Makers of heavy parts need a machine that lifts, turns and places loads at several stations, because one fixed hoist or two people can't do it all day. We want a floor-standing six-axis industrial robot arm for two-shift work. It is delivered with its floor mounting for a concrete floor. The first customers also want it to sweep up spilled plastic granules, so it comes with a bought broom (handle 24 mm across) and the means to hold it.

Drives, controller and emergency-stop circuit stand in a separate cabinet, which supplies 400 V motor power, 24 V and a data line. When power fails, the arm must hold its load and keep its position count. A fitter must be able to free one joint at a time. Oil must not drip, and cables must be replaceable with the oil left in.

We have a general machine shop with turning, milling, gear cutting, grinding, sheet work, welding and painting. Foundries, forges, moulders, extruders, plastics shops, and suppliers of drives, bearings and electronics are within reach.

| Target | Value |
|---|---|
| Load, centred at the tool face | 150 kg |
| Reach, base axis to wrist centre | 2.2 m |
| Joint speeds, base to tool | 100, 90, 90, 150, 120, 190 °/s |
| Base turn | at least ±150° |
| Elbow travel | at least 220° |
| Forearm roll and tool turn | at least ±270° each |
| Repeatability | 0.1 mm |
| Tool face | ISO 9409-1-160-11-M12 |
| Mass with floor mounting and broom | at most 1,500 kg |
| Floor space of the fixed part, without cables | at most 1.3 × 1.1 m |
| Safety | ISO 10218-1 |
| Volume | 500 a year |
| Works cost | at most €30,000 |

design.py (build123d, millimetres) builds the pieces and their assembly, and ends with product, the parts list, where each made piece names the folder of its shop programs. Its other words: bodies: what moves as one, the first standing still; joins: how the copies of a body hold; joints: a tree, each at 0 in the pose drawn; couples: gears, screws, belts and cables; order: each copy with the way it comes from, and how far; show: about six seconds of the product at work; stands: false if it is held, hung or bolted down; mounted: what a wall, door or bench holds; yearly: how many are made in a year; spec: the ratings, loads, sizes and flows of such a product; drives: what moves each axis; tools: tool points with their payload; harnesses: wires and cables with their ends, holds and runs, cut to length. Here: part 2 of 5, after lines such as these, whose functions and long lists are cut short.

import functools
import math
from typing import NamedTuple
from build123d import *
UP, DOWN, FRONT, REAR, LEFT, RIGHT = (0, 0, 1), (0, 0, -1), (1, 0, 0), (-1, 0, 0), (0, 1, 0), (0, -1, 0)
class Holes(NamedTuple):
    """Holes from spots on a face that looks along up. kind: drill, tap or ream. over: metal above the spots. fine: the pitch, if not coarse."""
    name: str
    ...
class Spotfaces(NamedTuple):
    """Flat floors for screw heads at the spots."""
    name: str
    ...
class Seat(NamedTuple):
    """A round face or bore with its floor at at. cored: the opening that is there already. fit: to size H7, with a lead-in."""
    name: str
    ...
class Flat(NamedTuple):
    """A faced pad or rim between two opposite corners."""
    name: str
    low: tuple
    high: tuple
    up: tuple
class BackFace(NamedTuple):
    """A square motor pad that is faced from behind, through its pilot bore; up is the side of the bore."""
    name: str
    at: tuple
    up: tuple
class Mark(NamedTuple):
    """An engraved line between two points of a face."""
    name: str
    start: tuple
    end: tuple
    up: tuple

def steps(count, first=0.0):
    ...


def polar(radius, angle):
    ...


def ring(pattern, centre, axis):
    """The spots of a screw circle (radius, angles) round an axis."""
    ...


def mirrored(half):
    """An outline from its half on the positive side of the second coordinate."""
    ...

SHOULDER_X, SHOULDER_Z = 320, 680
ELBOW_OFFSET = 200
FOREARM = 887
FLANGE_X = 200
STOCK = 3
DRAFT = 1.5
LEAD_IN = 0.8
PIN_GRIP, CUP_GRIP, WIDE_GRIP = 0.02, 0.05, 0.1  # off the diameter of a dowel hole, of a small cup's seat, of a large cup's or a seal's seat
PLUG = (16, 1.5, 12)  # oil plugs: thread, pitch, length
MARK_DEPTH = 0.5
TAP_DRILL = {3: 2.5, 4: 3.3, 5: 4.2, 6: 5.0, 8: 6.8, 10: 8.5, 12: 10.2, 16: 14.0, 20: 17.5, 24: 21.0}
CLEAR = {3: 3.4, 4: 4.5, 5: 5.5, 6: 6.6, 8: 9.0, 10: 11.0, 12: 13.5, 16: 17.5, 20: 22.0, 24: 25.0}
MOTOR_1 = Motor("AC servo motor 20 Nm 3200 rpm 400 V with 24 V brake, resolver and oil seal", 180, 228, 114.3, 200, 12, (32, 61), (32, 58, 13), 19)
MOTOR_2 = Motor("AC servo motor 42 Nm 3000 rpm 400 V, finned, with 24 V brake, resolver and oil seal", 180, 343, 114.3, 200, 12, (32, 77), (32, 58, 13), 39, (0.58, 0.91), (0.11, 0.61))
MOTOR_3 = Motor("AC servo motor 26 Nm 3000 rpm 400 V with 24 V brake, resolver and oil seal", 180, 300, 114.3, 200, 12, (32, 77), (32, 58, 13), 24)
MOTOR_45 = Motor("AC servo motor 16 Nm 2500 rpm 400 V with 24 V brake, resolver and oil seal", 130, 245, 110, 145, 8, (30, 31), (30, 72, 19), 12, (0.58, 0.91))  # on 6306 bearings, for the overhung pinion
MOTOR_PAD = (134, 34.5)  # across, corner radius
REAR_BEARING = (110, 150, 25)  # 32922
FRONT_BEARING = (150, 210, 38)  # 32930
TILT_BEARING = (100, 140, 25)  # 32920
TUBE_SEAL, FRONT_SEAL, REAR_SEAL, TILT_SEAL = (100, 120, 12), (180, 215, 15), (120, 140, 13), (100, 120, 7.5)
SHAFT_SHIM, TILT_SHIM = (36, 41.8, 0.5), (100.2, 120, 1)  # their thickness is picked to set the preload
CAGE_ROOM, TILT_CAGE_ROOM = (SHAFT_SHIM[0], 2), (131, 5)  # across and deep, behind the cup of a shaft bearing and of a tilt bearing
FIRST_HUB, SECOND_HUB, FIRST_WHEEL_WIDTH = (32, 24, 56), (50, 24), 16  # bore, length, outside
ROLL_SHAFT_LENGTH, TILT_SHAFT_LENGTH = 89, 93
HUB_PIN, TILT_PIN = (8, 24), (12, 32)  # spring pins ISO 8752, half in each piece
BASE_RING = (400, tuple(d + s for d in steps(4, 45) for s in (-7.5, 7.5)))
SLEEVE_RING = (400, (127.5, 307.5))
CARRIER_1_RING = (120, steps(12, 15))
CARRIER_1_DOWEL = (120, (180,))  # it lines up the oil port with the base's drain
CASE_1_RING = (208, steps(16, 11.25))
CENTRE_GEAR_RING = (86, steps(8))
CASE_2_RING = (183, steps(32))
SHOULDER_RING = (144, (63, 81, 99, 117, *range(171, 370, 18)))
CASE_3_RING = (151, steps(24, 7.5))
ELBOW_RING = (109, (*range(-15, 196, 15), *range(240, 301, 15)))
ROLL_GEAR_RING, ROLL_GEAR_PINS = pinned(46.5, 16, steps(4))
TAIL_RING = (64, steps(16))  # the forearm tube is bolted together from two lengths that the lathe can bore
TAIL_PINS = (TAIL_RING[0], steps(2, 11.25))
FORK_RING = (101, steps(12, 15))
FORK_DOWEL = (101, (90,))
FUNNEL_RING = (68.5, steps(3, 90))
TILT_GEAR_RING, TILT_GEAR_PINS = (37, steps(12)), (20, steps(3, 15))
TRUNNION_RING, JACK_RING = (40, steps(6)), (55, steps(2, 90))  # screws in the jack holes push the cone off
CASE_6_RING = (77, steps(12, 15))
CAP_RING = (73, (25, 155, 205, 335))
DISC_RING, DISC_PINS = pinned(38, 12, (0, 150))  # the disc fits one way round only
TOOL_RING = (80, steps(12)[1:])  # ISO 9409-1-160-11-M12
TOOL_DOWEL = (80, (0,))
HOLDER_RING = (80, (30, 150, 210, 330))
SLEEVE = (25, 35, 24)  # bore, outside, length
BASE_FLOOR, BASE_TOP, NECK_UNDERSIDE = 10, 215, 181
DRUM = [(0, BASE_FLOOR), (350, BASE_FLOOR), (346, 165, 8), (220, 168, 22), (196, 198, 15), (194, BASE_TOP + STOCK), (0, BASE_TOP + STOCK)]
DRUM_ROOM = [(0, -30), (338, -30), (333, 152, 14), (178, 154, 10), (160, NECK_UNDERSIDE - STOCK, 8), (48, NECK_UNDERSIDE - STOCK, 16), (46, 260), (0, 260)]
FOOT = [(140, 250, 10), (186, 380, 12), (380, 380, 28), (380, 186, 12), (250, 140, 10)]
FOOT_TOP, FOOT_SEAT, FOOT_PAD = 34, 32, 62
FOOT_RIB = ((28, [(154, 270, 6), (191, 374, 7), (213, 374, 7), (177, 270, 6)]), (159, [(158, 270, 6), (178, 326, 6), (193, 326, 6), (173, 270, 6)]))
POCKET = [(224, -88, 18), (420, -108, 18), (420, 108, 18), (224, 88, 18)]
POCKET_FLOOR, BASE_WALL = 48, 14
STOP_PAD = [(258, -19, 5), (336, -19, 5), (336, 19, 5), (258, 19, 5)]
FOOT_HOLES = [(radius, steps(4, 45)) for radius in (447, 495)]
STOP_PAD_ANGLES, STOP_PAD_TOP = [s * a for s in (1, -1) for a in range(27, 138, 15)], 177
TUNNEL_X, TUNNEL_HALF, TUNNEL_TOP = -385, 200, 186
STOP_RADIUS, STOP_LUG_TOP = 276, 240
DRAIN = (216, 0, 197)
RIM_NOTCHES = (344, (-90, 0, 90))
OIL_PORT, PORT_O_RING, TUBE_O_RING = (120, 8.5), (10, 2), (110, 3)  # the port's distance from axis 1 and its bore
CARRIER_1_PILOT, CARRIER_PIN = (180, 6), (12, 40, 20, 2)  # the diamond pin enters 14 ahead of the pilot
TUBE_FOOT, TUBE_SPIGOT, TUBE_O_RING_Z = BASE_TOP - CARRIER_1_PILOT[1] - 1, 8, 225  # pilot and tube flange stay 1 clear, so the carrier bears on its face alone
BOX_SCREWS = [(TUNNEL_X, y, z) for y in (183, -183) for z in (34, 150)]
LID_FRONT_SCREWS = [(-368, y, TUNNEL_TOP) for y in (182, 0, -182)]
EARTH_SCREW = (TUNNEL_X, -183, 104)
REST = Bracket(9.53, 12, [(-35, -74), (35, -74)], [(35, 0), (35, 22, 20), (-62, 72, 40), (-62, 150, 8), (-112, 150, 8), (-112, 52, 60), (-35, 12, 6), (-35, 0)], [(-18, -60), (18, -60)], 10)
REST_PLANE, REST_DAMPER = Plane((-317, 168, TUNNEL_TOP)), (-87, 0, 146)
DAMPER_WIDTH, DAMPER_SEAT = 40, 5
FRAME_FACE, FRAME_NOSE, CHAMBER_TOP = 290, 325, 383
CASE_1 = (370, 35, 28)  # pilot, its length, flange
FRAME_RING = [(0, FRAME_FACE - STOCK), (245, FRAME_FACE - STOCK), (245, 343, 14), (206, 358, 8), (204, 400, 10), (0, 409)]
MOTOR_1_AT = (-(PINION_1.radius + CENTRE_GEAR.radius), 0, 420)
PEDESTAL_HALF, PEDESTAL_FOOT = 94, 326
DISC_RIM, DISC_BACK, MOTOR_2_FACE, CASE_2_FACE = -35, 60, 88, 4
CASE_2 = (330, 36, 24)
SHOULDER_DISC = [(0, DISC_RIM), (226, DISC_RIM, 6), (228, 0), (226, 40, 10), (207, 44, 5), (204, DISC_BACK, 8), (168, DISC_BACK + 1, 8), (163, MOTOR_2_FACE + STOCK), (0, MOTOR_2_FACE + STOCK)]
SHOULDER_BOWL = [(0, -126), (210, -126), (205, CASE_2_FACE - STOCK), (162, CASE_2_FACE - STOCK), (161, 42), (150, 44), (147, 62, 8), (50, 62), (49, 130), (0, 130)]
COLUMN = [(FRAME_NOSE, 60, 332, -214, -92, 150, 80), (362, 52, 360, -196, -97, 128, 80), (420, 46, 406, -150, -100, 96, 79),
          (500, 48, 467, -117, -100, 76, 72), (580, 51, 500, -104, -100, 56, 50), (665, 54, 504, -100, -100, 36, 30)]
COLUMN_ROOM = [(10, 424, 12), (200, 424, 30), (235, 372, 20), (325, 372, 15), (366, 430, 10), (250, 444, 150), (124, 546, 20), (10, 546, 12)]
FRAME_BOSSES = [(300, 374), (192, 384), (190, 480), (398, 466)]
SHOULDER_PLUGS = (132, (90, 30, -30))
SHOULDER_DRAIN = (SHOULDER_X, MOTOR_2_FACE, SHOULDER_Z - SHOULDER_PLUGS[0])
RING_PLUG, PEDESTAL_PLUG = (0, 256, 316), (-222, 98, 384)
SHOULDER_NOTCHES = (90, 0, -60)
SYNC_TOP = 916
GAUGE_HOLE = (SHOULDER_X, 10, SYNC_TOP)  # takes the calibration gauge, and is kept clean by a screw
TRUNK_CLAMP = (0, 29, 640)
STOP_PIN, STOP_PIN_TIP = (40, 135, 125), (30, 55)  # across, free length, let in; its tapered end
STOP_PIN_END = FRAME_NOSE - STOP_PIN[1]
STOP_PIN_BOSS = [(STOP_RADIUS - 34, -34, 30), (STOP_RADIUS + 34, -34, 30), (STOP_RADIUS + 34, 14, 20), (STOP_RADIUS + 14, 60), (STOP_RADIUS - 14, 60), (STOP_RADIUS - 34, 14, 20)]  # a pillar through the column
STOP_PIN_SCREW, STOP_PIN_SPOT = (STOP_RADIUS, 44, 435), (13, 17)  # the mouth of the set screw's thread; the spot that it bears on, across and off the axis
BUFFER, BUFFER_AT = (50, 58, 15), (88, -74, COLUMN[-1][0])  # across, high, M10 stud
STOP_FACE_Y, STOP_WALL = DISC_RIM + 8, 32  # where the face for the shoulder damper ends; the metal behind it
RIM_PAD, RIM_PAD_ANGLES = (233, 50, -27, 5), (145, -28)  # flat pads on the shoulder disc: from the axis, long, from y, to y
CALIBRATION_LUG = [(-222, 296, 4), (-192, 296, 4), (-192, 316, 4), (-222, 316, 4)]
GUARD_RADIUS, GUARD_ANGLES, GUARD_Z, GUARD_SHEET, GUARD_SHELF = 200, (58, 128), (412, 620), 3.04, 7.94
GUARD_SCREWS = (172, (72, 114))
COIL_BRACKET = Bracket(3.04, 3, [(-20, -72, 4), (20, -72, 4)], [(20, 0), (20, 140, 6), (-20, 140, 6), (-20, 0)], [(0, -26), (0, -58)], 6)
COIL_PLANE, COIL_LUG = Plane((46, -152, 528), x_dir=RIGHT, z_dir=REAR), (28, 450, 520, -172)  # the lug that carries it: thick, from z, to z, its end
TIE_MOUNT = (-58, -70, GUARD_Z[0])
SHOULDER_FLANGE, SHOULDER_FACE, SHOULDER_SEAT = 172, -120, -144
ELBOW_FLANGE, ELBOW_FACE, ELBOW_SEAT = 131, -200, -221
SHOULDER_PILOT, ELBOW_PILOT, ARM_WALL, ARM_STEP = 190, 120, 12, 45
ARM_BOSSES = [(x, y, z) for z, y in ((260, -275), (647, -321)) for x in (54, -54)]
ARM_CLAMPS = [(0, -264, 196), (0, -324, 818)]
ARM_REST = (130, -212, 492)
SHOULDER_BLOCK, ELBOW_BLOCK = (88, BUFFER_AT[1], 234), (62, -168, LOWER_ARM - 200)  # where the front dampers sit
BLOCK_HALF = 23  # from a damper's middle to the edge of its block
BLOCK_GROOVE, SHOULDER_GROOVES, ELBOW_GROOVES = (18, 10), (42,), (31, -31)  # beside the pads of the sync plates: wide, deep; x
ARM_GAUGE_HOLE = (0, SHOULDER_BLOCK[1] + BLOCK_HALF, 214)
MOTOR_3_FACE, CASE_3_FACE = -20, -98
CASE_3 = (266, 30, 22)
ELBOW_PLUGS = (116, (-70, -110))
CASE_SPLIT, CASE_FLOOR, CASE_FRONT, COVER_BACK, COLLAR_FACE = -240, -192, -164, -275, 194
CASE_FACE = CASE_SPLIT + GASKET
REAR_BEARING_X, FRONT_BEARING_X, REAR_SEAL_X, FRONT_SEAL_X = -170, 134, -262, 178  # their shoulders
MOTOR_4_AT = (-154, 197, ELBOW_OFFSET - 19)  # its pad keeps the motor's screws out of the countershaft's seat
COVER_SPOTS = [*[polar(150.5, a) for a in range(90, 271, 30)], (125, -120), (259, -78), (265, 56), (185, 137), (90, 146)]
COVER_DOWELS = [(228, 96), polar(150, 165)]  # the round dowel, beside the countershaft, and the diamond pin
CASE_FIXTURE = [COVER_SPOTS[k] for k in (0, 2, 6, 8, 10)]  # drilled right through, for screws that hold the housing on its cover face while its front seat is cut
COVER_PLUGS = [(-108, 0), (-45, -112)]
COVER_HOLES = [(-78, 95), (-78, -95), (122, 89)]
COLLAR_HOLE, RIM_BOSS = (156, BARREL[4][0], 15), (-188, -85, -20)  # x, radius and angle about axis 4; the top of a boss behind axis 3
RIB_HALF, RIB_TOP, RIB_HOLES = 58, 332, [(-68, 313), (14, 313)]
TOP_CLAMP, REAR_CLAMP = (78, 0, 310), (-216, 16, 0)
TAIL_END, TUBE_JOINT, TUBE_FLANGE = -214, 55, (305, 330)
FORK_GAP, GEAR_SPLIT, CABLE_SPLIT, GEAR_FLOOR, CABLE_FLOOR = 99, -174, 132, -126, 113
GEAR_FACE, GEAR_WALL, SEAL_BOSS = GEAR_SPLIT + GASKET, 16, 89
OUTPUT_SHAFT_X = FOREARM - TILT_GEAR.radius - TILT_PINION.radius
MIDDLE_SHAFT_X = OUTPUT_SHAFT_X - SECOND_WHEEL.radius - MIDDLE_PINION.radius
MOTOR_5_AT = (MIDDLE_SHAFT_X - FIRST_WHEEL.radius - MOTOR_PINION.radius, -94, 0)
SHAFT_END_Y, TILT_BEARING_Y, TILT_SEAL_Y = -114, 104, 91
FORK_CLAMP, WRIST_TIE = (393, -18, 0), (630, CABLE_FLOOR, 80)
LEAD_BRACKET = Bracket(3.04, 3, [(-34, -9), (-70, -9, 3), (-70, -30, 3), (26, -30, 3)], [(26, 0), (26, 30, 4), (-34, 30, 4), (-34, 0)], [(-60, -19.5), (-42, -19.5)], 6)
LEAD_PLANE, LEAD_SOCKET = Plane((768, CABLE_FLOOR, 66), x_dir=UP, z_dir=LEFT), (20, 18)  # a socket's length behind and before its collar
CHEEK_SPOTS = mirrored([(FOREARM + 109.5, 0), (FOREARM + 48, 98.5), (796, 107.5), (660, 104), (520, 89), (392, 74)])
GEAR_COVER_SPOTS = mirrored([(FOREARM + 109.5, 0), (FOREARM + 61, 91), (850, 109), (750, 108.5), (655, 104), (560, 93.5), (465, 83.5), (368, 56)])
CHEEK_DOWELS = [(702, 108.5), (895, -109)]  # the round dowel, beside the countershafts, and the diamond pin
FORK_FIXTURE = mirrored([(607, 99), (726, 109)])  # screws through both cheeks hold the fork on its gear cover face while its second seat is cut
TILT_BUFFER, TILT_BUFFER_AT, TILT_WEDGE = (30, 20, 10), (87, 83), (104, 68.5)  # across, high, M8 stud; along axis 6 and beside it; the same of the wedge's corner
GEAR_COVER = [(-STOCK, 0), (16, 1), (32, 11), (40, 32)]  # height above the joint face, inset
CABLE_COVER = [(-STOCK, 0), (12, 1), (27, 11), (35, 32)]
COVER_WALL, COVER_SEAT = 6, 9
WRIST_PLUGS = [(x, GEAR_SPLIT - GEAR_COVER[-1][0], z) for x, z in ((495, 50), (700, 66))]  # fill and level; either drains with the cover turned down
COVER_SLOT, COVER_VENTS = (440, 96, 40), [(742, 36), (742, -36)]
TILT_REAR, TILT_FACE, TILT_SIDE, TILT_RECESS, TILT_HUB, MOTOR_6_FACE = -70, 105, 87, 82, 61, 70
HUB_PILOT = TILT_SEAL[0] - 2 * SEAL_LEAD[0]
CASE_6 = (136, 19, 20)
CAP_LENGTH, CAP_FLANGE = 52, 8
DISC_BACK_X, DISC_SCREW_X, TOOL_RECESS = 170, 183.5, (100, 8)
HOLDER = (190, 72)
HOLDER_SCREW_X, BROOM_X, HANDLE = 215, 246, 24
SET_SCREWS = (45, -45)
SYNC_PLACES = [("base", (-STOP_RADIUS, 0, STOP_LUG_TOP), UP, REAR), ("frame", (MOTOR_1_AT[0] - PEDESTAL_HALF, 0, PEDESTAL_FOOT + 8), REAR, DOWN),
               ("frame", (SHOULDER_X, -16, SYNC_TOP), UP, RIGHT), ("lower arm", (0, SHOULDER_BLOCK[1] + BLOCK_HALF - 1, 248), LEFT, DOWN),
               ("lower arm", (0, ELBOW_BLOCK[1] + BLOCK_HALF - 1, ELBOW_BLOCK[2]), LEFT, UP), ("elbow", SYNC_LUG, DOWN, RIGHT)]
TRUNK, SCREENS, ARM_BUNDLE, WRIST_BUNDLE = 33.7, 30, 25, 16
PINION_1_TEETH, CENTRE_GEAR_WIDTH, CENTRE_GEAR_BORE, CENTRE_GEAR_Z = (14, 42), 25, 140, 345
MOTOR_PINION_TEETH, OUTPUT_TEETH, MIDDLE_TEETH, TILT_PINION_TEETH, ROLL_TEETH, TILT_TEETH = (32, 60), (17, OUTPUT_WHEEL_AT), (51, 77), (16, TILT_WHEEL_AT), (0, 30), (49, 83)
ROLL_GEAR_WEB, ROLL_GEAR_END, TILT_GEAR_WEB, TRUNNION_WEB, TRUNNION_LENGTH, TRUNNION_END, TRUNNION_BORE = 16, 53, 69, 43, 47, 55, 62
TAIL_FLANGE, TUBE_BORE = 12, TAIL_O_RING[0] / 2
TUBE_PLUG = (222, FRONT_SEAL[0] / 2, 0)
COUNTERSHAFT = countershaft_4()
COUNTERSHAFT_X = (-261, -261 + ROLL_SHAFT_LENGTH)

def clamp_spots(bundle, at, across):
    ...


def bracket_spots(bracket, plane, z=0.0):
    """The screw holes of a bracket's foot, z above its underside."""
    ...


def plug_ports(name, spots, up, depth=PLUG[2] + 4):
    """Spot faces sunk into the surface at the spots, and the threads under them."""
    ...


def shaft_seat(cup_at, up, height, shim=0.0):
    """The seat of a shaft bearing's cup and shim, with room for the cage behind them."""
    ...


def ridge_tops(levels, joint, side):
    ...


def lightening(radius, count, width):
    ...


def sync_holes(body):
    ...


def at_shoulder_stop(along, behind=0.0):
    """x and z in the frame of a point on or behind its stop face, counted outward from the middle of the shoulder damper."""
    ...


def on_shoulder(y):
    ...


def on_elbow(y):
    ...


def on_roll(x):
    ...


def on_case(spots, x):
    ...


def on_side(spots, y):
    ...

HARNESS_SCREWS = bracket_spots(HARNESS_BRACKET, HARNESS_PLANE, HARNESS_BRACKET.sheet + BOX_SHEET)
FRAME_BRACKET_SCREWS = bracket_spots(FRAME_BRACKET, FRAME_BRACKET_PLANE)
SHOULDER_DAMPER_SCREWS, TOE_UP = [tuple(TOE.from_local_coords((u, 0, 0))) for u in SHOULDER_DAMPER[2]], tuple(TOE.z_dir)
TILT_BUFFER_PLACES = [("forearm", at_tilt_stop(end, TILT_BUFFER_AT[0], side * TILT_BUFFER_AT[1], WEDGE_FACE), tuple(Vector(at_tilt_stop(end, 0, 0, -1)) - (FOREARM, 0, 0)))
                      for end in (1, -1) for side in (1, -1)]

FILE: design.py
BASE_CUTS = [
    *[Seat("foot pad", p, DOWN, FOOT_PAD + 4, STOCK) for p in ring(BASE_RING, (0, 0, 0), UP)],
    *[Seat("guide sleeve", p, DOWN, SLEEVE[1], SLEEVE[2] / 2 + 0.5, 0, True) for p in ring(SLEEVE_RING, (0, 0, SLEEVE[2] / 2 + 0.5), UP)],
    Holes("base bolts", "drill", ring(BASE_RING, (0, 0, 0), UP), DOWN, CLEAR[24], FOOT_TOP + 1),
    Spotfaces("carrier screw heads", ring(CARRIER_1_RING, (0, 0, NECK_UNDERSIDE), UP), DOWN, 30, STOCK),
    Spotfaces("drain notches", ring(RIM_NOTCHES, (0, 0, BASE_FLOOR + 8), UP), DOWN, 20, 8),
    Seat("reducer face", (0, 0, BASE_TOP), UP, 396, STOCK, 90),
    Seat("reducer pilot", (0, 0, TUBE_FOOT), UP, CARRIER_1_PILOT[0], BASE_TOP - TUBE_FOOT, 90, True),
    Seat("cable tube", (0, 0, TUBE_FOOT - TUBE_SPIGOT - 1), UP, TUBE_SEAL[0], TUBE_SPIGOT + 1, 90, True),
    Holes("carrier screws", "drill", ring(CARRIER_1_RING, (0, 0, BASE_TOP), UP), UP, CLEAR[16], BASE_TOP - NECK_UNDERSIDE + 1),
    Holes("carrier dowel", "ream", ring(CARRIER_1_DOWEL, (0, 0, BASE_TOP), UP), UP, CARRIER_PIN[0] - PIN_GRIP, CARRIER_PIN[2]),
    Spotfaces("base washers", ring(BASE_RING, (0, 0, FOOT_SEAT), UP), UP, 48, FOOT_TOP - FOOT_SEAT),
    Holes("fork lift holes", "tap", [p for pattern in FOOT_HOLES for p in ring(pattern, (0, 0, FOOT_TOP), UP)], UP, 16, FOOT_TOP - BASE_FLOOR + 5),
    Holes("movable stops", "tap", ring((297, STOP_PAD_ANGLES), (0, 0, STOP_PAD_TOP), UP), UP, 12, 14),
    Holes("lid screws", "tap", LID_FRONT_SCREWS, UP, 6, 13),
    Holes("rest bracket", "tap", bracket_spots(REST, REST_PLANE), UP, 10, 19),
    Holes("oil way", "drill", [(OIL_PORT[0], 0, BASE_TOP)], UP, OIL_PORT[1], BASE_TOP - DRAIN[2]),
    Holes("box screws", "tap", BOX_SCREWS + HARNESS_SCREWS, REAR, 8, 17),
    Holes("earth screw", "tap", [EARTH_SCREW], REAR, 6, 14),
    Flat("drain face", (DRAIN[0], -31, DRAIN[2] - 14), (DRAIN[0], 31, BASE_TOP), FRONT),
    Holes("oil drain", "drill", [DRAIN], FRONT, 11, DRAIN[0] - OIL_PORT[0] + 5),
    Holes("drain plug", "tap", [DRAIN], FRONT, PLUG[0], PLUG[2] + 4, 0, PLUG[1]),
    *sync_holes("base"),
]
FRAME_CUTS = [
    Seat("reducer 1 face", (0, 0, FRAME_FACE), DOWN, 494, STOCK, 360),
    Seat("reducer 1 pilot", (0, 0, FRAME_FACE + CASE_1[1] + 1), DOWN, CASE_1[0], CASE_1[1] + 1, 362, True),
    Seat("cable tube bore", (0, 0, 412), DOWN, 106, 412 - CHAMBER_TOP, 96),
    Seat("lip seal", (0, 0, CHAMBER_TOP + TUBE_SEAL[2]), DOWN, TUBE_SEAL[1] - WIDE_GRIP, TUBE_SEAL[2], 106, True),
    Holes("fixture holes", "drill", ring((229, (60, 105, 135, 225, 255, 285)), (0, 0, FRAME_FACE), UP), DOWN, CLEAR[6], 62, STOCK),
    Holes("reducer 1 screws", "tap", ring(CASE_1_RING, (0, 0, FRAME_FACE), UP), DOWN, 12, 26),
    Spotfaces("stop pin", [(STOP_RADIUS, 0, FRAME_NOSE + STOP_PIN[2])], DOWN, STOP_PIN[0], STOP_PIN[2]),
    Spotfaces("way to the stop pin screw", [STOP_PIN_SCREW], LEFT, 14, MOTOR_2_FACE - STOP_PIN_SCREW[1]),
    Holes("stop pin screw", "tap", [STOP_PIN_SCREW], LEFT, 12, STOP_PIN_SCREW[1] - STOP_PIN[0] / 2 + 5),
    Flat("motor 1 face", *[(MOTOR_1_AT[0] + s * PEDESTAL_HALF, s * PEDESTAL_HALF, MOTOR_1_AT[2]) for s in (-1, 1)], UP),
    Seat("motor 1 pilot", (*MOTOR_1_AT[:2], MOTOR_1_AT[2] - 6), UP, MOTOR_1.pilot, 6, 86, True),
    Holes("motor 1 screws", "tap", ring(MOTOR_1.ring, MOTOR_1_AT, UP), UP, 12, 25),
    Holes("guard and bracket", "tap", ring(GUARD_SCREWS, (0, 0, GUARD_Z[0]), UP) + FRAME_BRACKET_SCREWS, UP, 8, 15),
    Holes("buffer", "tap", [BUFFER_AT], UP, 10, BUFFER[2] + 4),
    Holes("tie mount", "tap", [TIE_MOUNT], UP, 6, 12),
    Holes("gauge hole", "tap", [GAUGE_HOLE], UP, 10, 15),
    Holes("coil bracket", "tap", bracket_spots(COIL_BRACKET, COIL_PLANE), REAR, 6, 12),
    *sync_holes("frame"),
    Seat("reducer 2 face", on_shoulder(CASE_2_FACE), RIGHT, 404, STOCK, 320),
    Seat("reducer 2 pilot", on_shoulder(CASE_2_FACE + CASE_2[1] + 1), RIGHT, CASE_2[0], CASE_2[1] + 1, 320, True),
    Holes("reducer 2 screws", "tap", ring(CASE_2_RING, on_shoulder(CASE_2_FACE), LEFT), RIGHT, 12, 24),
    *plug_ports("right oil plug", [(PEDESTAL_PLUG[0], -PEDESTAL_PLUG[1], PEDESTAL_PLUG[2])], RIGHT),
    Seat("motor 2 face", on_shoulder(MOTOR_2_FACE), LEFT, 332, STOCK, 96),
    Seat("motor 2 pilot", on_shoulder(MOTOR_2_FACE - 6), LEFT, MOTOR_2.pilot, 6, 96, True),
    Holes("motor 2 screws", "tap", ring(MOTOR_2.ring, on_shoulder(MOTOR_2_FACE), LEFT), LEFT, 12, 25),
    *plug_ports("shoulder oil plugs", ring(SHOULDER_PLUGS, on_shoulder(MOTOR_2_FACE), LEFT), LEFT, 36),
    Holes("shoulder oil drain", "tap", [SHOULDER_DRAIN], LEFT, PLUG[0], 36, 0, PLUG[1]),
    Holes("oil way to the pinion", "drill", [PEDESTAL_PLUG], LEFT, 14, PEDESTAL_PLUG[1] + 2),
    Holes("oil way to the pinion", "drill", [(PEDESTAL_PLUG[0], -PEDESTAL_PLUG[1], PEDESTAL_PLUG[2])], RIGHT, 14, PEDESTAL_PLUG[1] + 2),
    *plug_ports("left oil plugs", [RING_PLUG, PEDESTAL_PLUG], LEFT),
    Holes("oil way to the reducer", "drill", [RING_PLUG], LEFT, 14, 62),
    Holes("equipment holes", "tap", on_side(FRAME_BOSSES, MOTOR_2_FACE), LEFT, 12, 16, 30),
    Holes("cable clamp", "tap", clamp_spots(TRUNK, TRUNK_CLAMP, FRONT), RIGHT, 6, 18),
]
ARM_CUTS = [
    Seat("shoulder face", (0, SHOULDER_FACE, 0), LEFT, 2 * SHOULDER_FLANGE + 6, STOCK, 180),
    Seat("shoulder pilot", (0, SHOULDER_FACE - 10, 0), LEFT, SHOULDER_PILOT, 10, 180, True),
    Seat("elbow face", on_elbow(ELBOW_FACE), LEFT, 2 * ELBOW_FLANGE + 8, STOCK, 110),
    Seat("elbow pilot", on_elbow(ELBOW_FACE - 10), LEFT, ELBOW_PILOT, 10, 110, True),
    Holes("shoulder screws", "drill", ring(SHOULDER_RING, (0, SHOULDER_FACE, 0), LEFT), LEFT, CLEAR[16], 28),
    Holes("elbow screws", "drill", ring(ELBOW_RING, on_elbow(ELBOW_FACE), LEFT), LEFT, CLEAR[12], 25),
    Spotfaces("shoulder screw heads", ring(SHOULDER_RING, (0, SHOULDER_SEAT, 0), LEFT), RIGHT, 30, 12),
    Spotfaces("elbow screw heads", ring(ELBOW_RING, on_elbow(ELBOW_SEAT), LEFT), RIGHT, 22, 12),
    Holes("equipment holes", "tap", ARM_BOSSES, RIGHT, 12, 32),
    Holes("cable clamps", "tap", [p for at in ARM_CLAMPS for p in clamp_spots(ARM_BUNDLE, at, FRONT)], RIGHT, 6, 11),
    Holes("front dampers", "tap", [ELBOW_BLOCK, ARM_REST], FRONT, 8, 14),
    Holes("front dampers", "tap", SHOULDER_DAMPER_SCREWS, TOE_UP, 8, 14),
    Holes("gauge hole", "tap", [ARM_GAUGE_HOLE], LEFT, 10, 15),
    Holes("rear damper", "tap", [(-ELBOW_BLOCK[0], *ELBOW_BLOCK[1:])], REAR, 8, 14),
    Spotfaces("seats of sync plates", [at for body, at, _, _ in SYNC_PLACES if body == "lower arm"], LEFT, 36, 1),
    *sync_holes("lower arm"),
]
HOUSING_CUTS = [
    Seat("reducer 3 face", (0, CASE_3_FACE, 0), RIGHT, 336, STOCK, 256),
    Seat("reducer 3 pilot", (0, CASE_3_FACE + CASE_3[1] + 1, 0), RIGHT, CASE_3[0], CASE_3[1] + 1, 256, True),
    Holes("reducer 3 screws", "tap", ring(CASE_3_RING, (0, CASE_3_FACE, 0), LEFT), RIGHT, 10, 21),
    Holes("right equipment holes", "tap", on_side(RIB_HOLES, -RIB_HALF), RIGHT, 12, 20),
    Flat("motor 3 face", (-84, MOTOR_3_FACE, -84), (84, MOTOR_3_FACE, 84), LEFT),
    Seat("motor 3 pilot", (0, MOTOR_3_FACE - 6, 0), LEFT, MOTOR_3.pilot, 6, 96, True),
    Holes("motor 3 screws", "tap", ring(MOTOR_3.ring, (0, MOTOR_3_FACE, 0), LEFT), LEFT, 12, 25),
    Holes("oil ways", "drill", ring(ELBOW_PLUGS, (0, MOTOR_3_FACE - 4, 0), LEFT), LEFT, 14, 44),
    *plug_ports("oil plugs", ring(ELBOW_PLUGS, (0, MOTOR_3_FACE - 4, 0), LEFT), LEFT),
    Holes("left equipment holes", "tap", on_side(RIB_HOLES, RIB_HALF), LEFT, 12, 20),
    Flat("cover face", (CASE_FACE, -161, ELBOW_OFFSET - 161), (CASE_FACE, 276, ELBOW_OFFSET + 161), REAR),
    Seat("rear bearing", on_roll(REAR_BEARING_X), REAR, REAR_BEARING[1] - WIDE_GRIP, REAR_BEARING_X - CASE_FLOOR, 138, True),
    Seat("room for the wheel's hub", (COUNTERSHAFT_X[1] - 13, *COUNTERSHAFT), REAR, FIRST_HUB[2] + 4, COUNTERSHAFT_X[1] - 13 - CASE_FLOOR),
    *shaft_seat((COUNTERSHAFT_X[1], *COUNTERSHAFT), REAR, 13),
    Seat("motor 4 pilot", (MOTOR_4_AT[0] + 1, *MOTOR_4_AT[1:]), REAR, MOTOR_45.pilot, MOTOR_4_AT[0] + 1 - CASE_FLOOR, 102, True),
    BackFace("motor 4 face", MOTOR_4_AT, REAR),
    Holes("cover screws", "tap", on_case(COVER_SPOTS, CASE_FACE), REAR, 8, 16),
    Holes("cover dowels", "ream", on_case(COVER_DOWELS, CASE_FACE), REAR, 6 - PIN_GRIP, 10),
    Holes("fixture holes", "drill", on_case(CASE_FIXTURE, CASE_FACE), REAR, TAP_DRILL[8], CASE_FLOOR - CASE_FACE),
    Holes("fixture hole mouths", "drill", on_case(CASE_FIXTURE, CASE_FRONT), FRONT, TAP_DRILL[8], CASE_FRONT - CASE_FLOOR + 3),
    Seat("collar face", on_roll(COLLAR_FACE), FRONT, 250, STOCK, 190),
    Seat("front seal", on_roll(FRONT_SEAL_X), FRONT, FRONT_SEAL[1] - WIDE_GRIP, COLLAR_FACE - FRONT_SEAL_X, 194, True),
    Seat("front bearing", on_roll(FRONT_BEARING_X), FRONT, FRONT_BEARING[1] - WIDE_GRIP, FRONT_SEAL_X - FRONT_BEARING_X, 194, True),
    Mark("zero of axis 4", (COLLAR_FACE, 104, ELBOW_OFFSET), (COLLAR_FACE, 123, ELBOW_OFFSET), FRONT),
    Holes("rim holes", "tap", ring((COLLAR_HOLE[1], COLLAR_HOLE[2:]), on_roll(COLLAR_HOLE[0]), FRONT), (0, *polar(1, COLLAR_HOLE[2])), 8, 11),
    Holes("rim holes", "tap", [RIM_BOSS], REAR, 12, 20),
    Holes("motor 4 screws", "tap", ring(MOTOR_45.ring, MOTOR_4_AT, FRONT), FRONT, 8, 10),
    Holes("top cable clamp", "tap", clamp_spots(ARM_BUNDLE, TOP_CLAMP, FRONT), UP, 6, 11),
    Holes("rear cable clamp", "tap", clamp_spots(WRIST_BUNDLE, REAR_CLAMP, LEFT), DOWN, 6, 12),
    *sync_holes("elbow"),
]
ROLL_COVER_CUTS = [
    Flat("joint face", (CASE_SPLIT, -161, ELBOW_OFFSET - 161), (CASE_SPLIT, 276, ELBOW_OFFSET + 161), FRONT),
    Flat("back", (COVER_BACK, -152, ELBOW_OFFSET - 152), (COVER_BACK, 267, ELBOW_OFFSET + 152), REAR),
    Seat("funnel bore", on_roll(COVER_BACK - 0.5), FRONT, 122, 27, 114),
    Seat("lip seal", on_roll(REAR_SEAL_X), FRONT, REAR_SEAL[1] - WIDE_GRIP, REAR_SEAL[2], 122, True),
    Seat("room for the roll gear", on_roll(CASE_SPLIT - 6), FRONT, 276, 6, 266),
    *shaft_seat((COUNTERSHAFT_X[0], *COUNTERSHAFT), FRONT, 14, SHAFT_SHIM[2]),
    Holes("cover screws", "drill", on_case(COVER_SPOTS, CASE_SPLIT), FRONT, CLEAR[8], 14),
    Holes("cover dowels", "ream", on_case(COVER_DOWELS, CASE_SPLIT), FRONT, 6.02, 7),
    Spotfaces("screw heads", on_case(COVER_SPOTS, CASE_SPLIT - 12), REAR, 22, 23),
    Holes("funnel screws", "tap", ring(FUNNEL_RING, on_roll(COVER_BACK), FRONT), REAR, 4, 8.5),
    Holes("equipment holes", "tap", on_case(COVER_HOLES, COVER_BACK), REAR, 8, 10),
    *plug_ports("oil plugs", on_case(COVER_PLUGS, COVER_BACK), REAR, 21),
]

FORK_CUTS = [
    Flat("gear cover face", (355, GEAR_FACE, -119), (FOREARM + 119, GEAR_FACE, 119), RIGHT),
    *[cut for side, way, mouth in ((-1, RIGHT, -GEAR_FLOOR), (1, LEFT, 128)) for cut in (
        Seat("tilt bearing", (FOREARM, side * TILT_BEARING_Y, 0), way, TILT_BEARING[1] - WIDE_GRIP, mouth - TILT_BEARING_Y, 112, True),
        Seat("cage room", (FOREARM, side * (TILT_BEARING_Y - TILT_CAGE_ROOM[1]), 0), way, *TILT_CAGE_ROOM, 112),
        Seat("lip seal", (FOREARM, side * TILT_SEAL_Y, 0), way, TILT_SEAL[1] - WIDE_GRIP, TILT_BEARING_Y - TILT_CAGE_ROOM[1] - TILT_SEAL_Y, 112, True))],
    *[cut for x in (OUTPUT_SHAFT_X, MIDDLE_SHAFT_X) for cut in shaft_seat((x, SHAFT_END_Y, 0), RIGHT, SHAFT_END_Y - GEAR_FLOOR)],
    Seat("motor 5 pilot", (MOTOR_5_AT[0], MOTOR_5_AT[1] + STOCK + 1, 0), RIGHT, MOTOR_45.pilot, MOTOR_5_AT[1] + STOCK + 1 - GEAR_FLOOR, 102, True),
    BackFace("motor 5 face", MOTOR_5_AT, RIGHT),
    Holes("motor 5 screws", "tap", ring(MOTOR_45.ring, MOTOR_5_AT, LEFT), LEFT, 8, 19.5),
    *[Holes("buffers", "tap", [at], up, 8, TILT_BUFFER[2] + 2) for _, at, up in TILT_BUFFER_PLACES],
    Holes("gear cover screws", "tap", on_side(GEAR_COVER_SPOTS, GEAR_FACE), RIGHT, 6, 14),
    Holes("gear cover dowels", "ream", on_side(CHEEK_DOWELS, GEAR_FACE), RIGHT, 6 - PIN_GRIP, 10),
    Holes("fixture hole mouths", "drill", on_side(FORK_FIXTURE, GEAR_FACE), RIGHT, 8.5, 16),
    Holes("fixture holes", "drill", on_side(FORK_FIXTURE, GEAR_FACE), RIGHT, 8, 1 - GEAR_FACE - FORK_GAP),
    Holes("fixture holes", "drill", on_side(FORK_FIXTURE, CABLE_SPLIT), LEFT, CLEAR[6], 1 + CABLE_SPLIT - FORK_GAP),
    Flat("cable cover face", (355, CABLE_SPLIT, -119), (FOREARM + 119, CABLE_SPLIT, 119), LEFT),
    Holes("cable cover screws", "tap", on_side(CHEEK_SPOTS, CABLE_SPLIT), LEFT, 6, 14),
    Holes("tie mount and lead bracket", "tap", [WRIST_TIE, *bracket_spots(LEAD_BRACKET, LEAD_PLANE)], LEFT, 6, 9),
    Holes("cable clamp", "tap", clamp_spots(WRIST_BUNDLE, FORK_CLAMP, UP), LEFT, 6, 12),
    Seat("tube face", (TUBE_FLANGE[1], 0, 0), REAR, 232, STOCK, 60),
    Seat("tube pilot", (TUBE_FLANGE[1] + 6, 0, 0), REAR, 170, 6, 60, True),
    Holes("tube screws", "tap", ring(FORK_RING, (TUBE_FLANGE[1], 0, 0), FRONT), REAR, 12, 23),
    Holes("tube dowel", "ream", ring(FORK_DOWEL, (TUBE_FLANGE[1], 0, 0), FRONT), REAR, 12 - PIN_GRIP, 14),
]
TILT_COVER_CUTS = [
    Flat("joint face", (355, GEAR_SPLIT, -119), (FOREARM + 119, GEAR_SPLIT, 119), LEFT),
    ridge_tops(GEAR_COVER, GEAR_SPLIT, -1),
    *[cut for x in (OUTPUT_SHAFT_X, MIDDLE_SHAFT_X) for cut in shaft_seat((x, SHAFT_END_Y - TILT_SHAFT_LENGTH, 0), LEFT, 13, SHAFT_SHIM[2])],
    Holes("cover screws", "drill", on_side(GEAR_COVER_SPOTS, GEAR_SPLIT), LEFT, CLEAR[6], COVER_SEAT + 2),
    Holes("cover dowels", "ream", on_side(CHEEK_DOWELS, GEAR_SPLIT), LEFT, 6.02, 7),
    Spotfaces("screw heads", on_side(GEAR_COVER_SPOTS, GEAR_SPLIT - COVER_SEAT), RIGHT, 11, 28),
    *plug_ports("oil plugs", WRIST_PLUGS, RIGHT, 19),
]
CABLE_COVER_CUTS = [
    Flat("joint face", (355, CABLE_SPLIT, -119), (FOREARM + 119, CABLE_SPLIT, 119), RIGHT),
    ridge_tops(CABLE_COVER, CABLE_SPLIT, 1),
    Holes("cover screws", "drill", on_side(CHEEK_SPOTS, CABLE_SPLIT), RIGHT, CLEAR[6], COVER_SEAT + 2),
    Spotfaces("screw heads", on_side(CHEEK_SPOTS, CABLE_SPLIT + COVER_SEAT), LEFT, 11, 23),
    Holes("vents", "drill", on_side(COVER_VENTS, CABLE_SPLIT + CABLE_COVER[-1][0]), LEFT, 5, COVER_WALL + 1),
]
TILT_CUTS = [
    Seat("gearhead face", (TILT_FACE, 0, 0), FRONT, 182, STOCK, 128),
    Seat("gearhead pilot", (TILT_FACE - CASE_6[1] - 1, 0, 0), FRONT, CASE_6[0], CASE_6[1] + 1, 128, True),
    Holes("gearhead screws", "tap", ring(CASE_6_RING, (TILT_FACE, 0, 0), FRONT), FRONT, 6, 17),
    Seat("cap face", (TILT_REAR, 0, 0), REAR, 164, STOCK, 104),
    Holes("cap screws", "tap", ring(CAP_RING, (TILT_REAR, 0, 0), FRONT), REAR, 5, 10),
    *[cut for side, way, pattern, d in ((-1, RIGHT, TILT_GEAR_RING, 10), (1, LEFT, TRUNNION_RING, 8)) for cut in (
        Seat("hub face", (0, side * TILT_SIDE, 0), way, 132, STOCK),
        Seat("hub pilot", (0, side * TILT_RECESS, 0), way, HUB_PILOT, TILT_SIDE - TILT_RECESS, 0, True),
        Holes("hub screws", "tap", ring(pattern, (0, side * TILT_RECESS, 0), LEFT), way, d, 2.4 * d))],
    Holes("hub pins", "drill", ring(TILT_GEAR_PINS, (0, -TILT_RECESS, 0), LEFT), RIGHT, TILT_PIN[0], TILT_PIN[1] / 2 + 2),
]
CAP_CUTS = [
    Seat("joint face", (0, 0, 0), DOWN, 172, STOCK, 116),
    Holes("cap screws", "drill", ring(CAP_RING, (0, 0, 0), UP), DOWN, CLEAR[5], CAP_FLANGE + 1),
]
STOP_PIN_CUTS = [Spotfaces("set screw", [(STOP_PIN_SPOT[1], 0, STOP_PIN_SCREW[2] - STOP_PIN_END)], FRONT, STOP_PIN_SPOT[0], STOP_PIN[0] / 2 - STOP_PIN_SPOT[1])]
FIRST_WHEEL_CUTS, SECOND_WHEEL_CUTS = [lightening(52, 6, FIRST_WHEEL_WIDTH)], [lightening(60, 8, SECOND_HUB[1])]
CENTRE_GEAR_CUTS = [Holes("hub screws", "drill", ring(CENTRE_GEAR_RING, (0, 0, CENTRE_GEAR_WIDTH), UP), UP, CLEAR[8], CENTRE_GEAR_WIDTH + 1)]
ROLL_GEAR_CUTS = [
    Holes("tube screws", "drill", ring(ROLL_GEAR_RING, (0, 0, 0), UP), DOWN, CLEAR[8], ROLL_GEAR_WEB + 1),
    Holes("tube pins", "drill", ring(ROLL_GEAR_PINS, (0, 0, 0), UP), DOWN, HUB_PIN[0], ROLL_GEAR_WEB + 1),
    lightening(96, 12, ROLL_TEETH[1]),
]
TILT_GEAR_CUTS = [
    Seat("room for screw heads", (0, 0, TILT_GEAR_WEB), UP, 140, TILT_TEETH[1] - TILT_GEAR_WEB),
    Holes("hub screws", "drill", ring(TILT_GEAR_RING, (0, 0, 0), UP), DOWN, CLEAR[10], TILT_GEAR_WEB + 1),
    Holes("hub pins", "drill", ring(TILT_GEAR_PINS, (0, 0, 0), UP), DOWN, TILT_PIN[0], TILT_PIN[1] / 2),
]
TRUNNION_CUTS = [
    Spotfaces("screw heads", ring(TRUNNION_RING, (0, 0, TRUNNION_WEB), UP), UP, 14, TRUNNION_END - TRUNNION_WEB),
    Holes("hub screws", "drill", ring(TRUNNION_RING, (0, 0, TRUNNION_WEB), UP), UP, CLEAR[8], TRUNNION_WEB + 0.5),
    Holes("jack holes", "tap", ring(JACK_RING, (0, 0, TRUNNION_END), UP), UP, 6, TRUNNION_END - TRUNNION_LENGTH + 2),
]
TAIL_CUTS = [
    Holes("gear screws", "tap", ring(ROLL_GEAR_RING, (0, 0, TAIL_END), UP), DOWN, 8, 17),
    Holes("gear pins", "drill", ring(ROLL_GEAR_PINS, (0, 0, TAIL_END), UP), DOWN, HUB_PIN[0], HUB_PIN[1] / 2),
    Holes("tube screws", "drill", ring(TAIL_RING, (0, 0, TUBE_JOINT), UP), UP, CLEAR[8], TAIL_FLANGE + 1),
    Holes("tube pins", "drill", ring(TAIL_PINS, (0, 0, TUBE_JOINT), UP), UP, HUB_PIN[0], TAIL_FLANGE + 1),
]
TUBE_CUTS = [
    Holes("tail screws", "tap", ring(TAIL_RING, (0, 0, TUBE_JOINT), UP), DOWN, 8, 21),
    Holes("tail pins", "drill", ring(TAIL_PINS, (0, 0, TUBE_JOINT), UP), DOWN, HUB_PIN[0], HUB_PIN[1] / 2),
    *plug_ports("blanking plug", [(TUBE_PLUG[1], 0, TUBE_PLUG[0])], FRONT, 15),
    Mark("zero of axis 4", (TUBE_PLUG[1], 0, COLLAR_FACE + 2), (TUBE_PLUG[1], 0, COLLAR_FACE + 12), FRONT),
    Holes("fork screws", "drill", ring(FORK_RING, (0, 0, TUBE_FLANGE[1]), UP), UP, CLEAR[12], TUBE_FLANGE[1] - TUBE_FLANGE[0] + 1),
    Holes("fork dowel", "ream", ring(FORK_DOWEL, (0, 0, TUBE_FLANGE[1]), UP), UP, 12.02, 11),
]
DISC_CUTS = [
    Spotfaces("screw heads", ring(DISC_RING, (0, 0, DISC_SCREW_X), UP), UP, 14, 9),
    Holes("carrier screws", "drill", ring(DISC_RING, (0, 0, DISC_SCREW_X), UP), UP, CLEAR[8], DISC_SCREW_X - DISC_BACK_X + 0.5),
    Holes("carrier pins", "drill", ring(DISC_PINS, (0, 0, FLANGE_X - TOOL_RECESS[1]), UP), UP, HUB_PIN[0], FLANGE_X - TOOL_RECESS[1] - DISC_BACK_X + 0.5),
    Mark("zero of axis 6", (0, 100, 179), (0, 100, FLANGE_X), LEFT),
    Holes("tool screws", "tap", ring(TOOL_RING, (0, 0, FLANGE_X), UP), UP, 12, 18),
    Holes("tool dowel", "ream", ring(TOOL_DOWEL, (0, 0, FLANGE_X), UP), UP, 12, 14),  # 12 H7 of ISO 9409-1
]
HOLDER_CUTS = [
    Holes("tool dowel", "ream", ring(TOOL_DOWEL, (0, 0, FLANGE_X), UP), DOWN, 12 - PIN_GRIP, 14),
    Holes("tool screws", "drill", ring(HOLDER_RING, (0, 0, FLANGE_X), UP), DOWN, CLEAR[12], HOLDER_SCREW_X - FLANGE_X + 1),
    Holes("handle", "drill", [(0, HOLDER[0] / 2, BROOM_X)], LEFT, HANDLE + 0.5, HOLDER[0]),
    Spotfaces("screw heads", ring(HOLDER_RING, (0, 0, HOLDER_SCREW_X), UP), UP, 20, FLANGE_X + HOLDER[1] - HOLDER_SCREW_X),
    Holes("set screws", "tap", [(0, y, FLANGE_X + HOLDER[1]) for y in SET_SCREWS], UP, 10, 19),
]


# ================================================================ sketches and features

ALONG_Y = Plane((0, 0, 0), x_dir=FRONT, z_dir=LEFT)


def side_plane(y):
    """The plane of x and z at y."""
    return Plane.XZ.offset(-y)


def outline(points, plane=Plane.XY, inset=0.0, flowing=False):
    """A face through corners (u, v) or (u, v, radius), drawn in by inset. flowing: parabolas round the corners, as in a section of a sculpted casting."""
    flat = [Vector(p[0], p[1]) for p in points]
    sense = math.copysign(1, sum(a.cross(b).Z for a, b in zip(flat, flat[1:] + flat[:1])))
    bends = []
    for k, p in enumerate(points):
        come, go = (flat[k] - flat[k - 1]).normalized(), (flat[(k + 1) % len(flat)] - flat[k]).normalized()
        turn = math.atan2(come.cross(go).Z, come.dot(go))
        left = Vector(-(come + go).Y, (come + go).X).normalized()
        corner = flat[k] + left * (sense * inset / math.cos(turn / 2))
        if len(p) > 2 and abs(turn) > 1e-6:
            r = max(p[2] - inset * sense * math.copysign(1, turn), 1)
            reach, sag = r * abs(math.tan(turn / 2)), math.copysign(r / math.cos(turn / 2) - r, turn)
            bends.append([corner - come * reach, corner if flowing else corner + left * sag, corner + go * reach])
        else:
            bends.append([corner])
    return face_of(bends, plane, Edge.make_bezier if flowing else Edge.make_three_point_arc)


def hull(circles, plane=Plane.XY, inset=0.0):
    """A face stretched round circles (u, v, radius) that are listed anticlockwise."""
    normals = [math.atan2(b[1] - a[1], b[0] - a[0]) - math.acos((a[2] - b[2]) / math.dist(a[:2], b[:2])) for a, b in zip(circles, circles[1:] + circles[:1])]
    bends = []
    for k, (u, v, r) in enumerate(circles):
        sweep = (normals[k] - normals[k - 1]) % math.tau
        bends.append([Vector(u, v) + Vector(polar(r - inset, math.degrees(normals[k - 1] + sweep * t))) for t in (0, 0.5, 1)])
    return face_of(bends, plane)


def face_of(bends, plane, curve=Edge.make_three_point_arc):
    """A face from sharp corners (one point) and arcs (three), with straight lines between them."""
    bends = [[plane.from_local_coords(p) for p in bend] for bend in bends]
    edges = []
    for bend, following in zip(bends, bends[1:] + bends[:1]):
        if len(bend) > 1:
            edges.append(curve(*bend))
        if (following[0] - bend[-1]).length > 1e-6:
            edges.append(Edge.make_line(bend[-1], following[0]))
    return Face(Wire(edges))


def oblong(u0, u1, v0, v1, radius):
    return [(u0, v0, radius), (u1, v0, radius), (u1, v1, radius), (u0, v1, radius)]


def turned(profile, plane=Plane.XY, at=(0, 0, 0), mode=Mode.ADD):
    """Revolves (radius, height) points about the plane's normal through at."""
    centre = plane.origin + Vector(at)
    revolve(outline(profile, Plane(centre, x_dir=plane.x_dir, z_dir=-plane.y_dir)), Axis(centre, plane.z_dir), mode=mode)


def turned_section(section):
    turned([*section[0], *reversed(section[1])])


def disc(radius, low, high, bore=0.0):
    return [(bore, low), (radius, low), (radius, high), (bore, high)]


def prism(face, way, length, mode=Mode.ADD):
    extrude(face, amount=length, dir=way, mode=mode)


def drafted(points, plane, heights, widest, edge=0.0, shape=outline):
    """A cast block between two heights over the plane, drafted away from its widest level, its far edges rounded."""
    levels = sorted({*heights, widest})
    block = Solid.make_loft([shape(points, plane.offset(h), abs(h - widest) * math.tan(math.radians(DRAFT))).outer_wire() for h in levels], ruled=True)
    ends = [e for h in heights if h != widest for e in block.edges() if all(abs(plane.to_local_coords(e @ t).Z - h) < 1e-4 for t in (0, 1))]
    return block.fillet(edge, ends) if edge else block


def bosses(spots, up, d, height, mode=Mode.ADD):
    """Round, drafted bosses whose tops lie at the spots."""
    one = Solid.revolve(outline([(0, -height), (d / 2 + height * 0.05, -height), (d / 2, 0, 2), (0, 0)], Plane.XZ), 360, Axis.Z)
    add([p * one for p in seats(spots, up)], mode=mode)


def boss(at, up, d, height, mode=Mode.ADD):
    bosses([at], up, d, height, mode)


def blend(builder, radius):
    """Rounds the inside corners that the last feature made."""
    fillet(builder.edges(Select.NEW), radius)


def seats(spots, up, link=Location()):
    return [link * Plane(p, z_dir=up).location for p in spots]


def cutter(cut):
    """The room that one machined feature takes, along z."""
    if isinstance(cut, Holes):
        tip = cut.drill_depth + cut.drill / 2 * math.tan(math.radians(20))
        drilled = [(cut.drill / 2, -cut.depth), (cut.drill / 2, -cut.drill_depth)] if cut.kind != "drill" else []
        profile = [(0, cut.over + 0.5), (cut.d / 2, cut.over + 0.5), (cut.d / 2, -cut.depth), *drilled, (0, -tip)]
    elif isinstance(cut, Seat) and cut.fit:
        profile = [(0, 0), (cut.d / 2, 0), (cut.d / 2, cut.height - LEAD_IN), (cut.d / 2 + LEAD_IN + 0.5, cut.height + 0.5), (0, cut.height + 0.5)]
    else:
        profile = disc(cut.d / 2, 0, cut.height + 0.5)
    return Solid.revolve(outline(profile, Plane.XZ), 360, Axis.Z)


def machine(cuts):
    """Takes the faces, bores and holes of a list out of the part."""
    tools = []
    for cut in cuts:
        if isinstance(cut, Flat):
            margin = Vector(*(1 - abs(u) for u in cut.up))
            a, b = Vector(cut.low) - margin, Vector(cut.high) + margin + Vector(cut.up) * 3 * STOCK
            tools.append(Solid.make_box(*(abs(v) for v in b - a), Plane(tuple(map(min, a, b)))))
        elif isinstance(cut, BackFace):
            half = MOTOR_PAD[0] / 2 + 0.5
            tools.append(Solid.extrude(outline(oblong(-half, half, -half, half, MOTOR_PAD[1] + 0.5), Plane(cut.at, x_dir=UP, z_dir=cut.up)), Vector(cut.up) * -2 * STOCK))
        elif isinstance(cut, Mark):
            line = Vector(cut.end) - Vector(cut.start)
            plane = Plane(cut.start, x_dir=line, z_dir=cut.up)
            tools.append(Solid.make_loft([hull([(0, 0, r), (line.length, 0, r)], plane.offset(r - MARK_DEPTH)).outer_wire() for r in (0.03, 2 * MARK_DEPTH)], ruled=True))
        else:
            tool = cutter(cut)
            tools += [p * tool for p in seats([cut.at] if isinstance(cut, Seat) else cut.spots, cut.up)]
    if tools:
        add(tools, mode=Mode.SUBTRACT)


def hob(gear, low, high):
    """Cuts the involute gaps of a gear between two heights; a tooth points along +x."""
    pressure = math.radians(20)
    base, root, outer = gear.radius * math.cos(pressure), gear.tip - 2.25 * gear.module, gear.tip + 0.1 * gear.module
    thickness = gear.module * (math.pi / 2 + 2 * gear.shift * math.tan(pressure)) - gear.backlash

    def flank(r, side):
        roll = math.acos(base / max(r, base))
        half_tooth = thickness / (2 * gear.radius) + math.tan(pressure) - pressure - math.tan(roll) + roll
        return Vector(*polar(r, side * (180 / gear.teeth - math.degrees(half_tooth))), low)

    start = max(base, root)
    radii = [start + (outer - start) * t for t in (0, 0.1, 0.3, 0.6, 1)]
    edges = [Edge.make_spline([flank(r, side) for r in radii]) for side in (1, -1)]
    edges += [Edge.make_line(flank(root, side), flank(start, side)) for side in (1, -1) if start > root]
    edges += [Edge.make_three_point_arc(flank(r, 1), (r, 0, low), flank(r, -1)) for r in (root, outer)]
    gap = Solid.extrude(Face(Wire(edges)), (0, 0, high - low))
    add([Rot(0, 0, a) * gap for a in steps(gear.teeth, 180 / gear.teeth)], mode=Mode.SUBTRACT)


def key_floor(shaft, key):
    """How far from the axis a key lies in its shaft (DIN 6885)."""
    return shaft / 2 - {5: 3, 8: 4, 10: 5}[key[0]]


def keyway_top(shaft, key):
    return key_floor(shaft, key) + key[1] + 0.3


def keyway(shaft, key, low, high):
    prism(outline(mirrored([(keyway_top(shaft, key), key[0] / 2), (0, key[0] / 2)]), Plane.XY.offset(low)), UP, high - low, Mode.SUBTRACT)


def key_place(shaft, key, z):
    return Plane((key_floor(shaft, key), 0, z), x_dir=UP, z_dir=FRONT)


def key_outline(key, plane=Plane.XY):
    return hull([(s * (key[2] - key[0]) / 2, 0, key[0] / 2) for s in (1, -1)], plane)


def keyseat(shaft, key, z):
    prism(key_outline(key, key_place(shaft, key, z)), FRONT, key[1], Mode.SUBTRACT)


def pierce(spots, up, d, depth):
    tool = Solid.make_cylinder(d / 2, depth + 1, Plane.XY.offset(-depth - 0.5))
    add([p * tool for p in seats(spots, up)], mode=Mode.SUBTRACT)


# ================================================================ castings: skin, room inside, machined piece


def pocket_plug(grow):
    """The front pocket of the base, grown by a wall."""
    return Solid.make_loft([outline(POCKET, Plane.XY.offset(z), -grow - spread).outer_wire() for z, spread in ((POCKET_FLOOR - grow, 0), (230, 6))], ruled=True)


@functools.cache
def base_skin():
    rib = Solid.make_loft([outline(points, Plane.XY.offset(z)).outer_wire() for z, points in FOOT_RIB], ruled=True)
    rib = rib.fillet(4, rib.faces().sort_by(Axis.Z)[-1].edges())
    with BuildPart() as skin:
        turned(DRUM)
        with PolarLocations(0, 4):
            add(drafted(FOOT, Plane.XY, (BASE_FLOOR, FOOT_TOP), BASE_FLOOR, 4))
            blend(skin, 8)
            add(rib)
            blend(skin, 5)
            add(rib.mirror(Plane((0, 0, 0), z_dir=(1, -1, 0))))
            blend(skin, 5)
        tunnel = drafted(oblong(TUNNEL_X - 20, -236, -TUNNEL_HALF, TUNNEL_HALF, 10), Plane.XY, (BASE_FLOOR, TUNNEL_TOP), BASE_FLOOR)
        add(tunnel.split(Plane.YZ.offset(TUNNEL_X)))
        blend(skin, 3)
        add(drafted(oblong(-STOP_RADIUS - 36, -STOP_RADIUS + 30, -23, 23, 8), Plane.XY, (180, STOP_LUG_TOP), 180, 3))
        blend(skin, 8)
        add(pocket_plug(0), mode=Mode.SUBTRACT)
        prism(outline(oblong(170, DRAIN[0], -19, 19, 6), Plane.XY.offset(160)), UP, BASE_TOP - 164)
        blend(skin, 5)
        prism(outline(oblong(DRAIN[0] - 6, DRAIN[0] + 2, -12.5, 12.5, 1), Plane.XY.offset(160)), UP, BASE_TOP - 165)
        bosses(ring(BASE_RING, (0, 0, -STOCK), UP), DOWN, FOOT_PAD, 16)
        pad = drafted(STOP_PAD, Plane.XY, (160, STOP_PAD_TOP), 160, 2)
        add([Rot(0, 0, a) * pad for a in STOP_PAD_ANGLES])
        blend(skin, 3)
    return skin.part


@functools.cache
def base_room():
    with BuildPart() as room:
        turned(DRUM_ROOM)
        add(drafted(oblong(TUNNEL_X - 60, -250, -170, 170, 16), Plane.XY, (-30, 158), -30, 8))
        prism(outline(POCKET, Plane.XY.offset(POCKET_FLOOR - BASE_WALL), -BASE_WALL - 3), UP, 200, Mode.SUBTRACT)
        web = drafted(oblong(215, 345, -8, 8, 6), Plane.XY, (90, 170), 170, 3)
        add([Rot(0, 0, a) * web for a in (45, 90, 135, 225, 270, 315)], mode=Mode.SUBTRACT)
    return room.part


def make_base():
    with BuildPart() as base:
        add(base_skin())
        add(base_room(), mode=Mode.SUBTRACT)
        machine(BASE_CUTS)
    return base.part


def column_section(z, rear, front, right_rear, right_front, left_rear, left_front):
    return outline([(rear, 0, 60), (rear - right_rear * 0.08, right_rear, 22), (front + right_front * 0.05, right_front, 12), (front, 0, 60),
                    (front - left_front * 0.05, left_front, 12), (rear + left_rear * 0.08, left_rear, 18)], Plane.XY.offset(z), flowing=True)


@functools.cache
def frame_skin():
    swing = [at_shoulder_stop(-200), at_shoulder_stop(150), (SHOULDER_X + 400, SHOULDER_Z), (SHOULDER_X, SHOULDER_Z + 100)]
    with BuildPart() as skin:
        loft([column_section(*row) for row in COLUMN])
        prism(outline(swing, side_plane(STOP_FACE_Y)), RIGHT, 200, Mode.SUBTRACT)
        turned([(0, 48), (212, 48, 8), (226, 140), (0, 140)], ALONG_Y, on_shoulder(0), Mode.SUBTRACT)
        turned(SHOULDER_DISC, ALONG_Y, on_shoulder(0))
        for angle in SHOULDER_NOTCHES:
            add(drafted(oblong(171, 197, -19, 19, 5), Plane(on_shoulder(0), x_dir=Plane.XZ.from_local_coords(polar(1, angle)), z_dir=LEFT), (50, 70), 70, 2), mode=Mode.SUBTRACT)
        turned(FRAME_RING)
        blend(skin, 7)
        prism(outline(oblong(MOTOR_1_AT[0] - PEDESTAL_HALF, MOTOR_1_AT[0] + PEDESTAL_HALF, -PEDESTAL_HALF, PEDESTAL_HALF, 14), Plane.XY.offset(PEDESTAL_FOOT)), UP, MOTOR_1_AT[2] + STOCK - PEDESTAL_FOOT)
        blend(skin, 8)
        prism(outline(oblong(SHOULDER_X - 45, SHOULDER_X + 45, -26, 28, 5), Plane.XY.offset(SYNC_TOP)), DOWN, 26)
        far, long, *sides = RIM_PAD
        for radial in (Plane.XZ.from_local_coords(polar(1, a)) for a in RIM_PAD_ANGLES):
            prism(outline(oblong(*sides, -long / 2, long / 2, 4), Plane(radial * far + on_shoulder(0), x_dir=LEFT, z_dir=radial)), -radial, 12)
        prism(outline(oblong(-38, 104, TRUNK_CLAMP[2] - 20, TRUNK_CLAMP[2] + 20, 8), side_plane(TRUNK_CLAMP[1])), LEFT, 13)
        prism(outline(oblong(COIL_PLANE.origin.X, COIL_PLANE.origin.X + COIL_LUG[0], *COIL_LUG[1:3], 4), side_plane(COIL_LUG[3])), LEFT, 80)
        add(drafted(CALIBRATION_LUG, Plane.XZ, (100, 164), 100, 2))
        bosses(on_side(FRAME_BOSSES, MOTOR_2_FACE), LEFT, 30, 40)
        bosses(ring(GUARD_SCREWS, (0, 0, GUARD_Z[0]), UP) + FRAME_BRACKET_SCREWS + [TIE_MOUNT], UP, 28, 16)
        blend(skin, 3)
        boss(RING_PLUG, LEFT, 42, 30)
        blend(skin, 5)
        for side in (1, -1):
            boss((PEDESTAL_PLUG[0], side * PEDESTAL_PLUG[1], PEDESTAL_PLUG[2]), (0, side, 0), 36, 10)
            blend(skin, 2)
    return skin.part


@functools.cache
def frame_room():
    with BuildPart() as room:
        turned([(0, 250), (181, 250), (181, CHAMBER_TOP, 5), (48, CHAMBER_TOP), (48, 418), (0, 418)])
        turned([(0, 338), (43, 338, 4), (43, 450), (0, 450)], at=(MOTOR_1_AT[0], 0, 0))
        prism(outline(oblong(-11, 11, 170, 198, 6), Plane.XY.offset(RING_PLUG[2] - 10)), UP, 34)  # lets the oil past the reducer's pilot
        add(drafted(COLUMN_ROOM, Plane.XZ, (-54, 88), 0, 6))
        prism(outline([(*at_shoulder_stop(u, v), r) for u, v, r in oblong(-70, 70, -10, STOP_WALL, 6)], side_plane(STOP_FACE_Y + 14)), RIGHT, 90, Mode.SUBTRACT)
        prism(outline(STOP_PIN_BOSS, Plane.XY.offset(FRAME_NOSE)), UP, 1.2 * STOP_PIN[2], Mode.SUBTRACT)
    return room.part


@functools.cache
def frame_bowl():
    with BuildPart() as bowl:
        turned(SHOULDER_BOWL, ALONG_Y, on_shoulder(0))
        bosses(ring(MOTOR_2.ring, on_shoulder(52), LEFT), RIGHT, 26, 14, Mode.SUBTRACT)  # they keep the motor's screws out of the oil
    return bowl.part


def make_frame():
    with BuildPart() as frame:
        add(frame_skin())
        add(frame_room(), mode=Mode.SUBTRACT)
        add(frame_bowl(), mode=Mode.SUBTRACT)
        machine(FRAME_CUTS)
    return frame.part


def arm_section(z, half, outer_half, outer, inner, inner_half, outer_bevel, inner_bevel, wall=0.0):
    side = [(outer_half, outer + 2, 22), (half, outer + outer_bevel, 22), (half, inner - inner_bevel, 18), (inner_half, inner - 2, 22)]
    return outline([(0, outer - 1, 900), *side, (0, inner + 1, 300), *[(-x, y, r) for x, y, r in reversed(side)]], Plane.XY.offset(z), wall, flowing=True)


def dome_trim(rows, z, way, wall=0.0):
    """What lies round the dome at an end of the lower arm; way points along the arm, away from that end."""
    dome = Solid.make_loft([hull([(0, z, r), (0, z + way * 200, r)], side_plane(y), wall).outer_wire() for y, r in [(-100, rows[0][1] + 1), *rows]], ruled=True)
    step = z + way * (ARM_STEP + wall)
    roof = outline([(0, step - 5 * way), (200, step + 2 * way), (200, step - 250 * way), (-200, step - 250 * way), (-200, step + 2 * way)], side_plane(-350))
    return Solid.extrude(roof, (0, 240, 0)).cut(dome)


def damper_block(at, damper, reach, depth, grooves):
    """A grooved bar across the arm's inner side, with a damper's seat at its front end."""
    (_, y, z), half, (wide, deep) = at, BLOCK_HALF + (damper[0] - DAMPER_WIDTH) / 2, BLOCK_GROOVE
    face = y + BLOCK_HALF
    bar = drafted(oblong(y - depth, face, z - half, z + half, 6), Plane.YZ, (-reach, reach), 0)
    return bar.cut(*[Solid.extrude(outline(oblong(x - wide / 2, x + wide / 2, face - deep, face + deep, 3), Plane.XY.offset(z - 2 * half)), (0, 0, 4 * half)) for x in grooves])
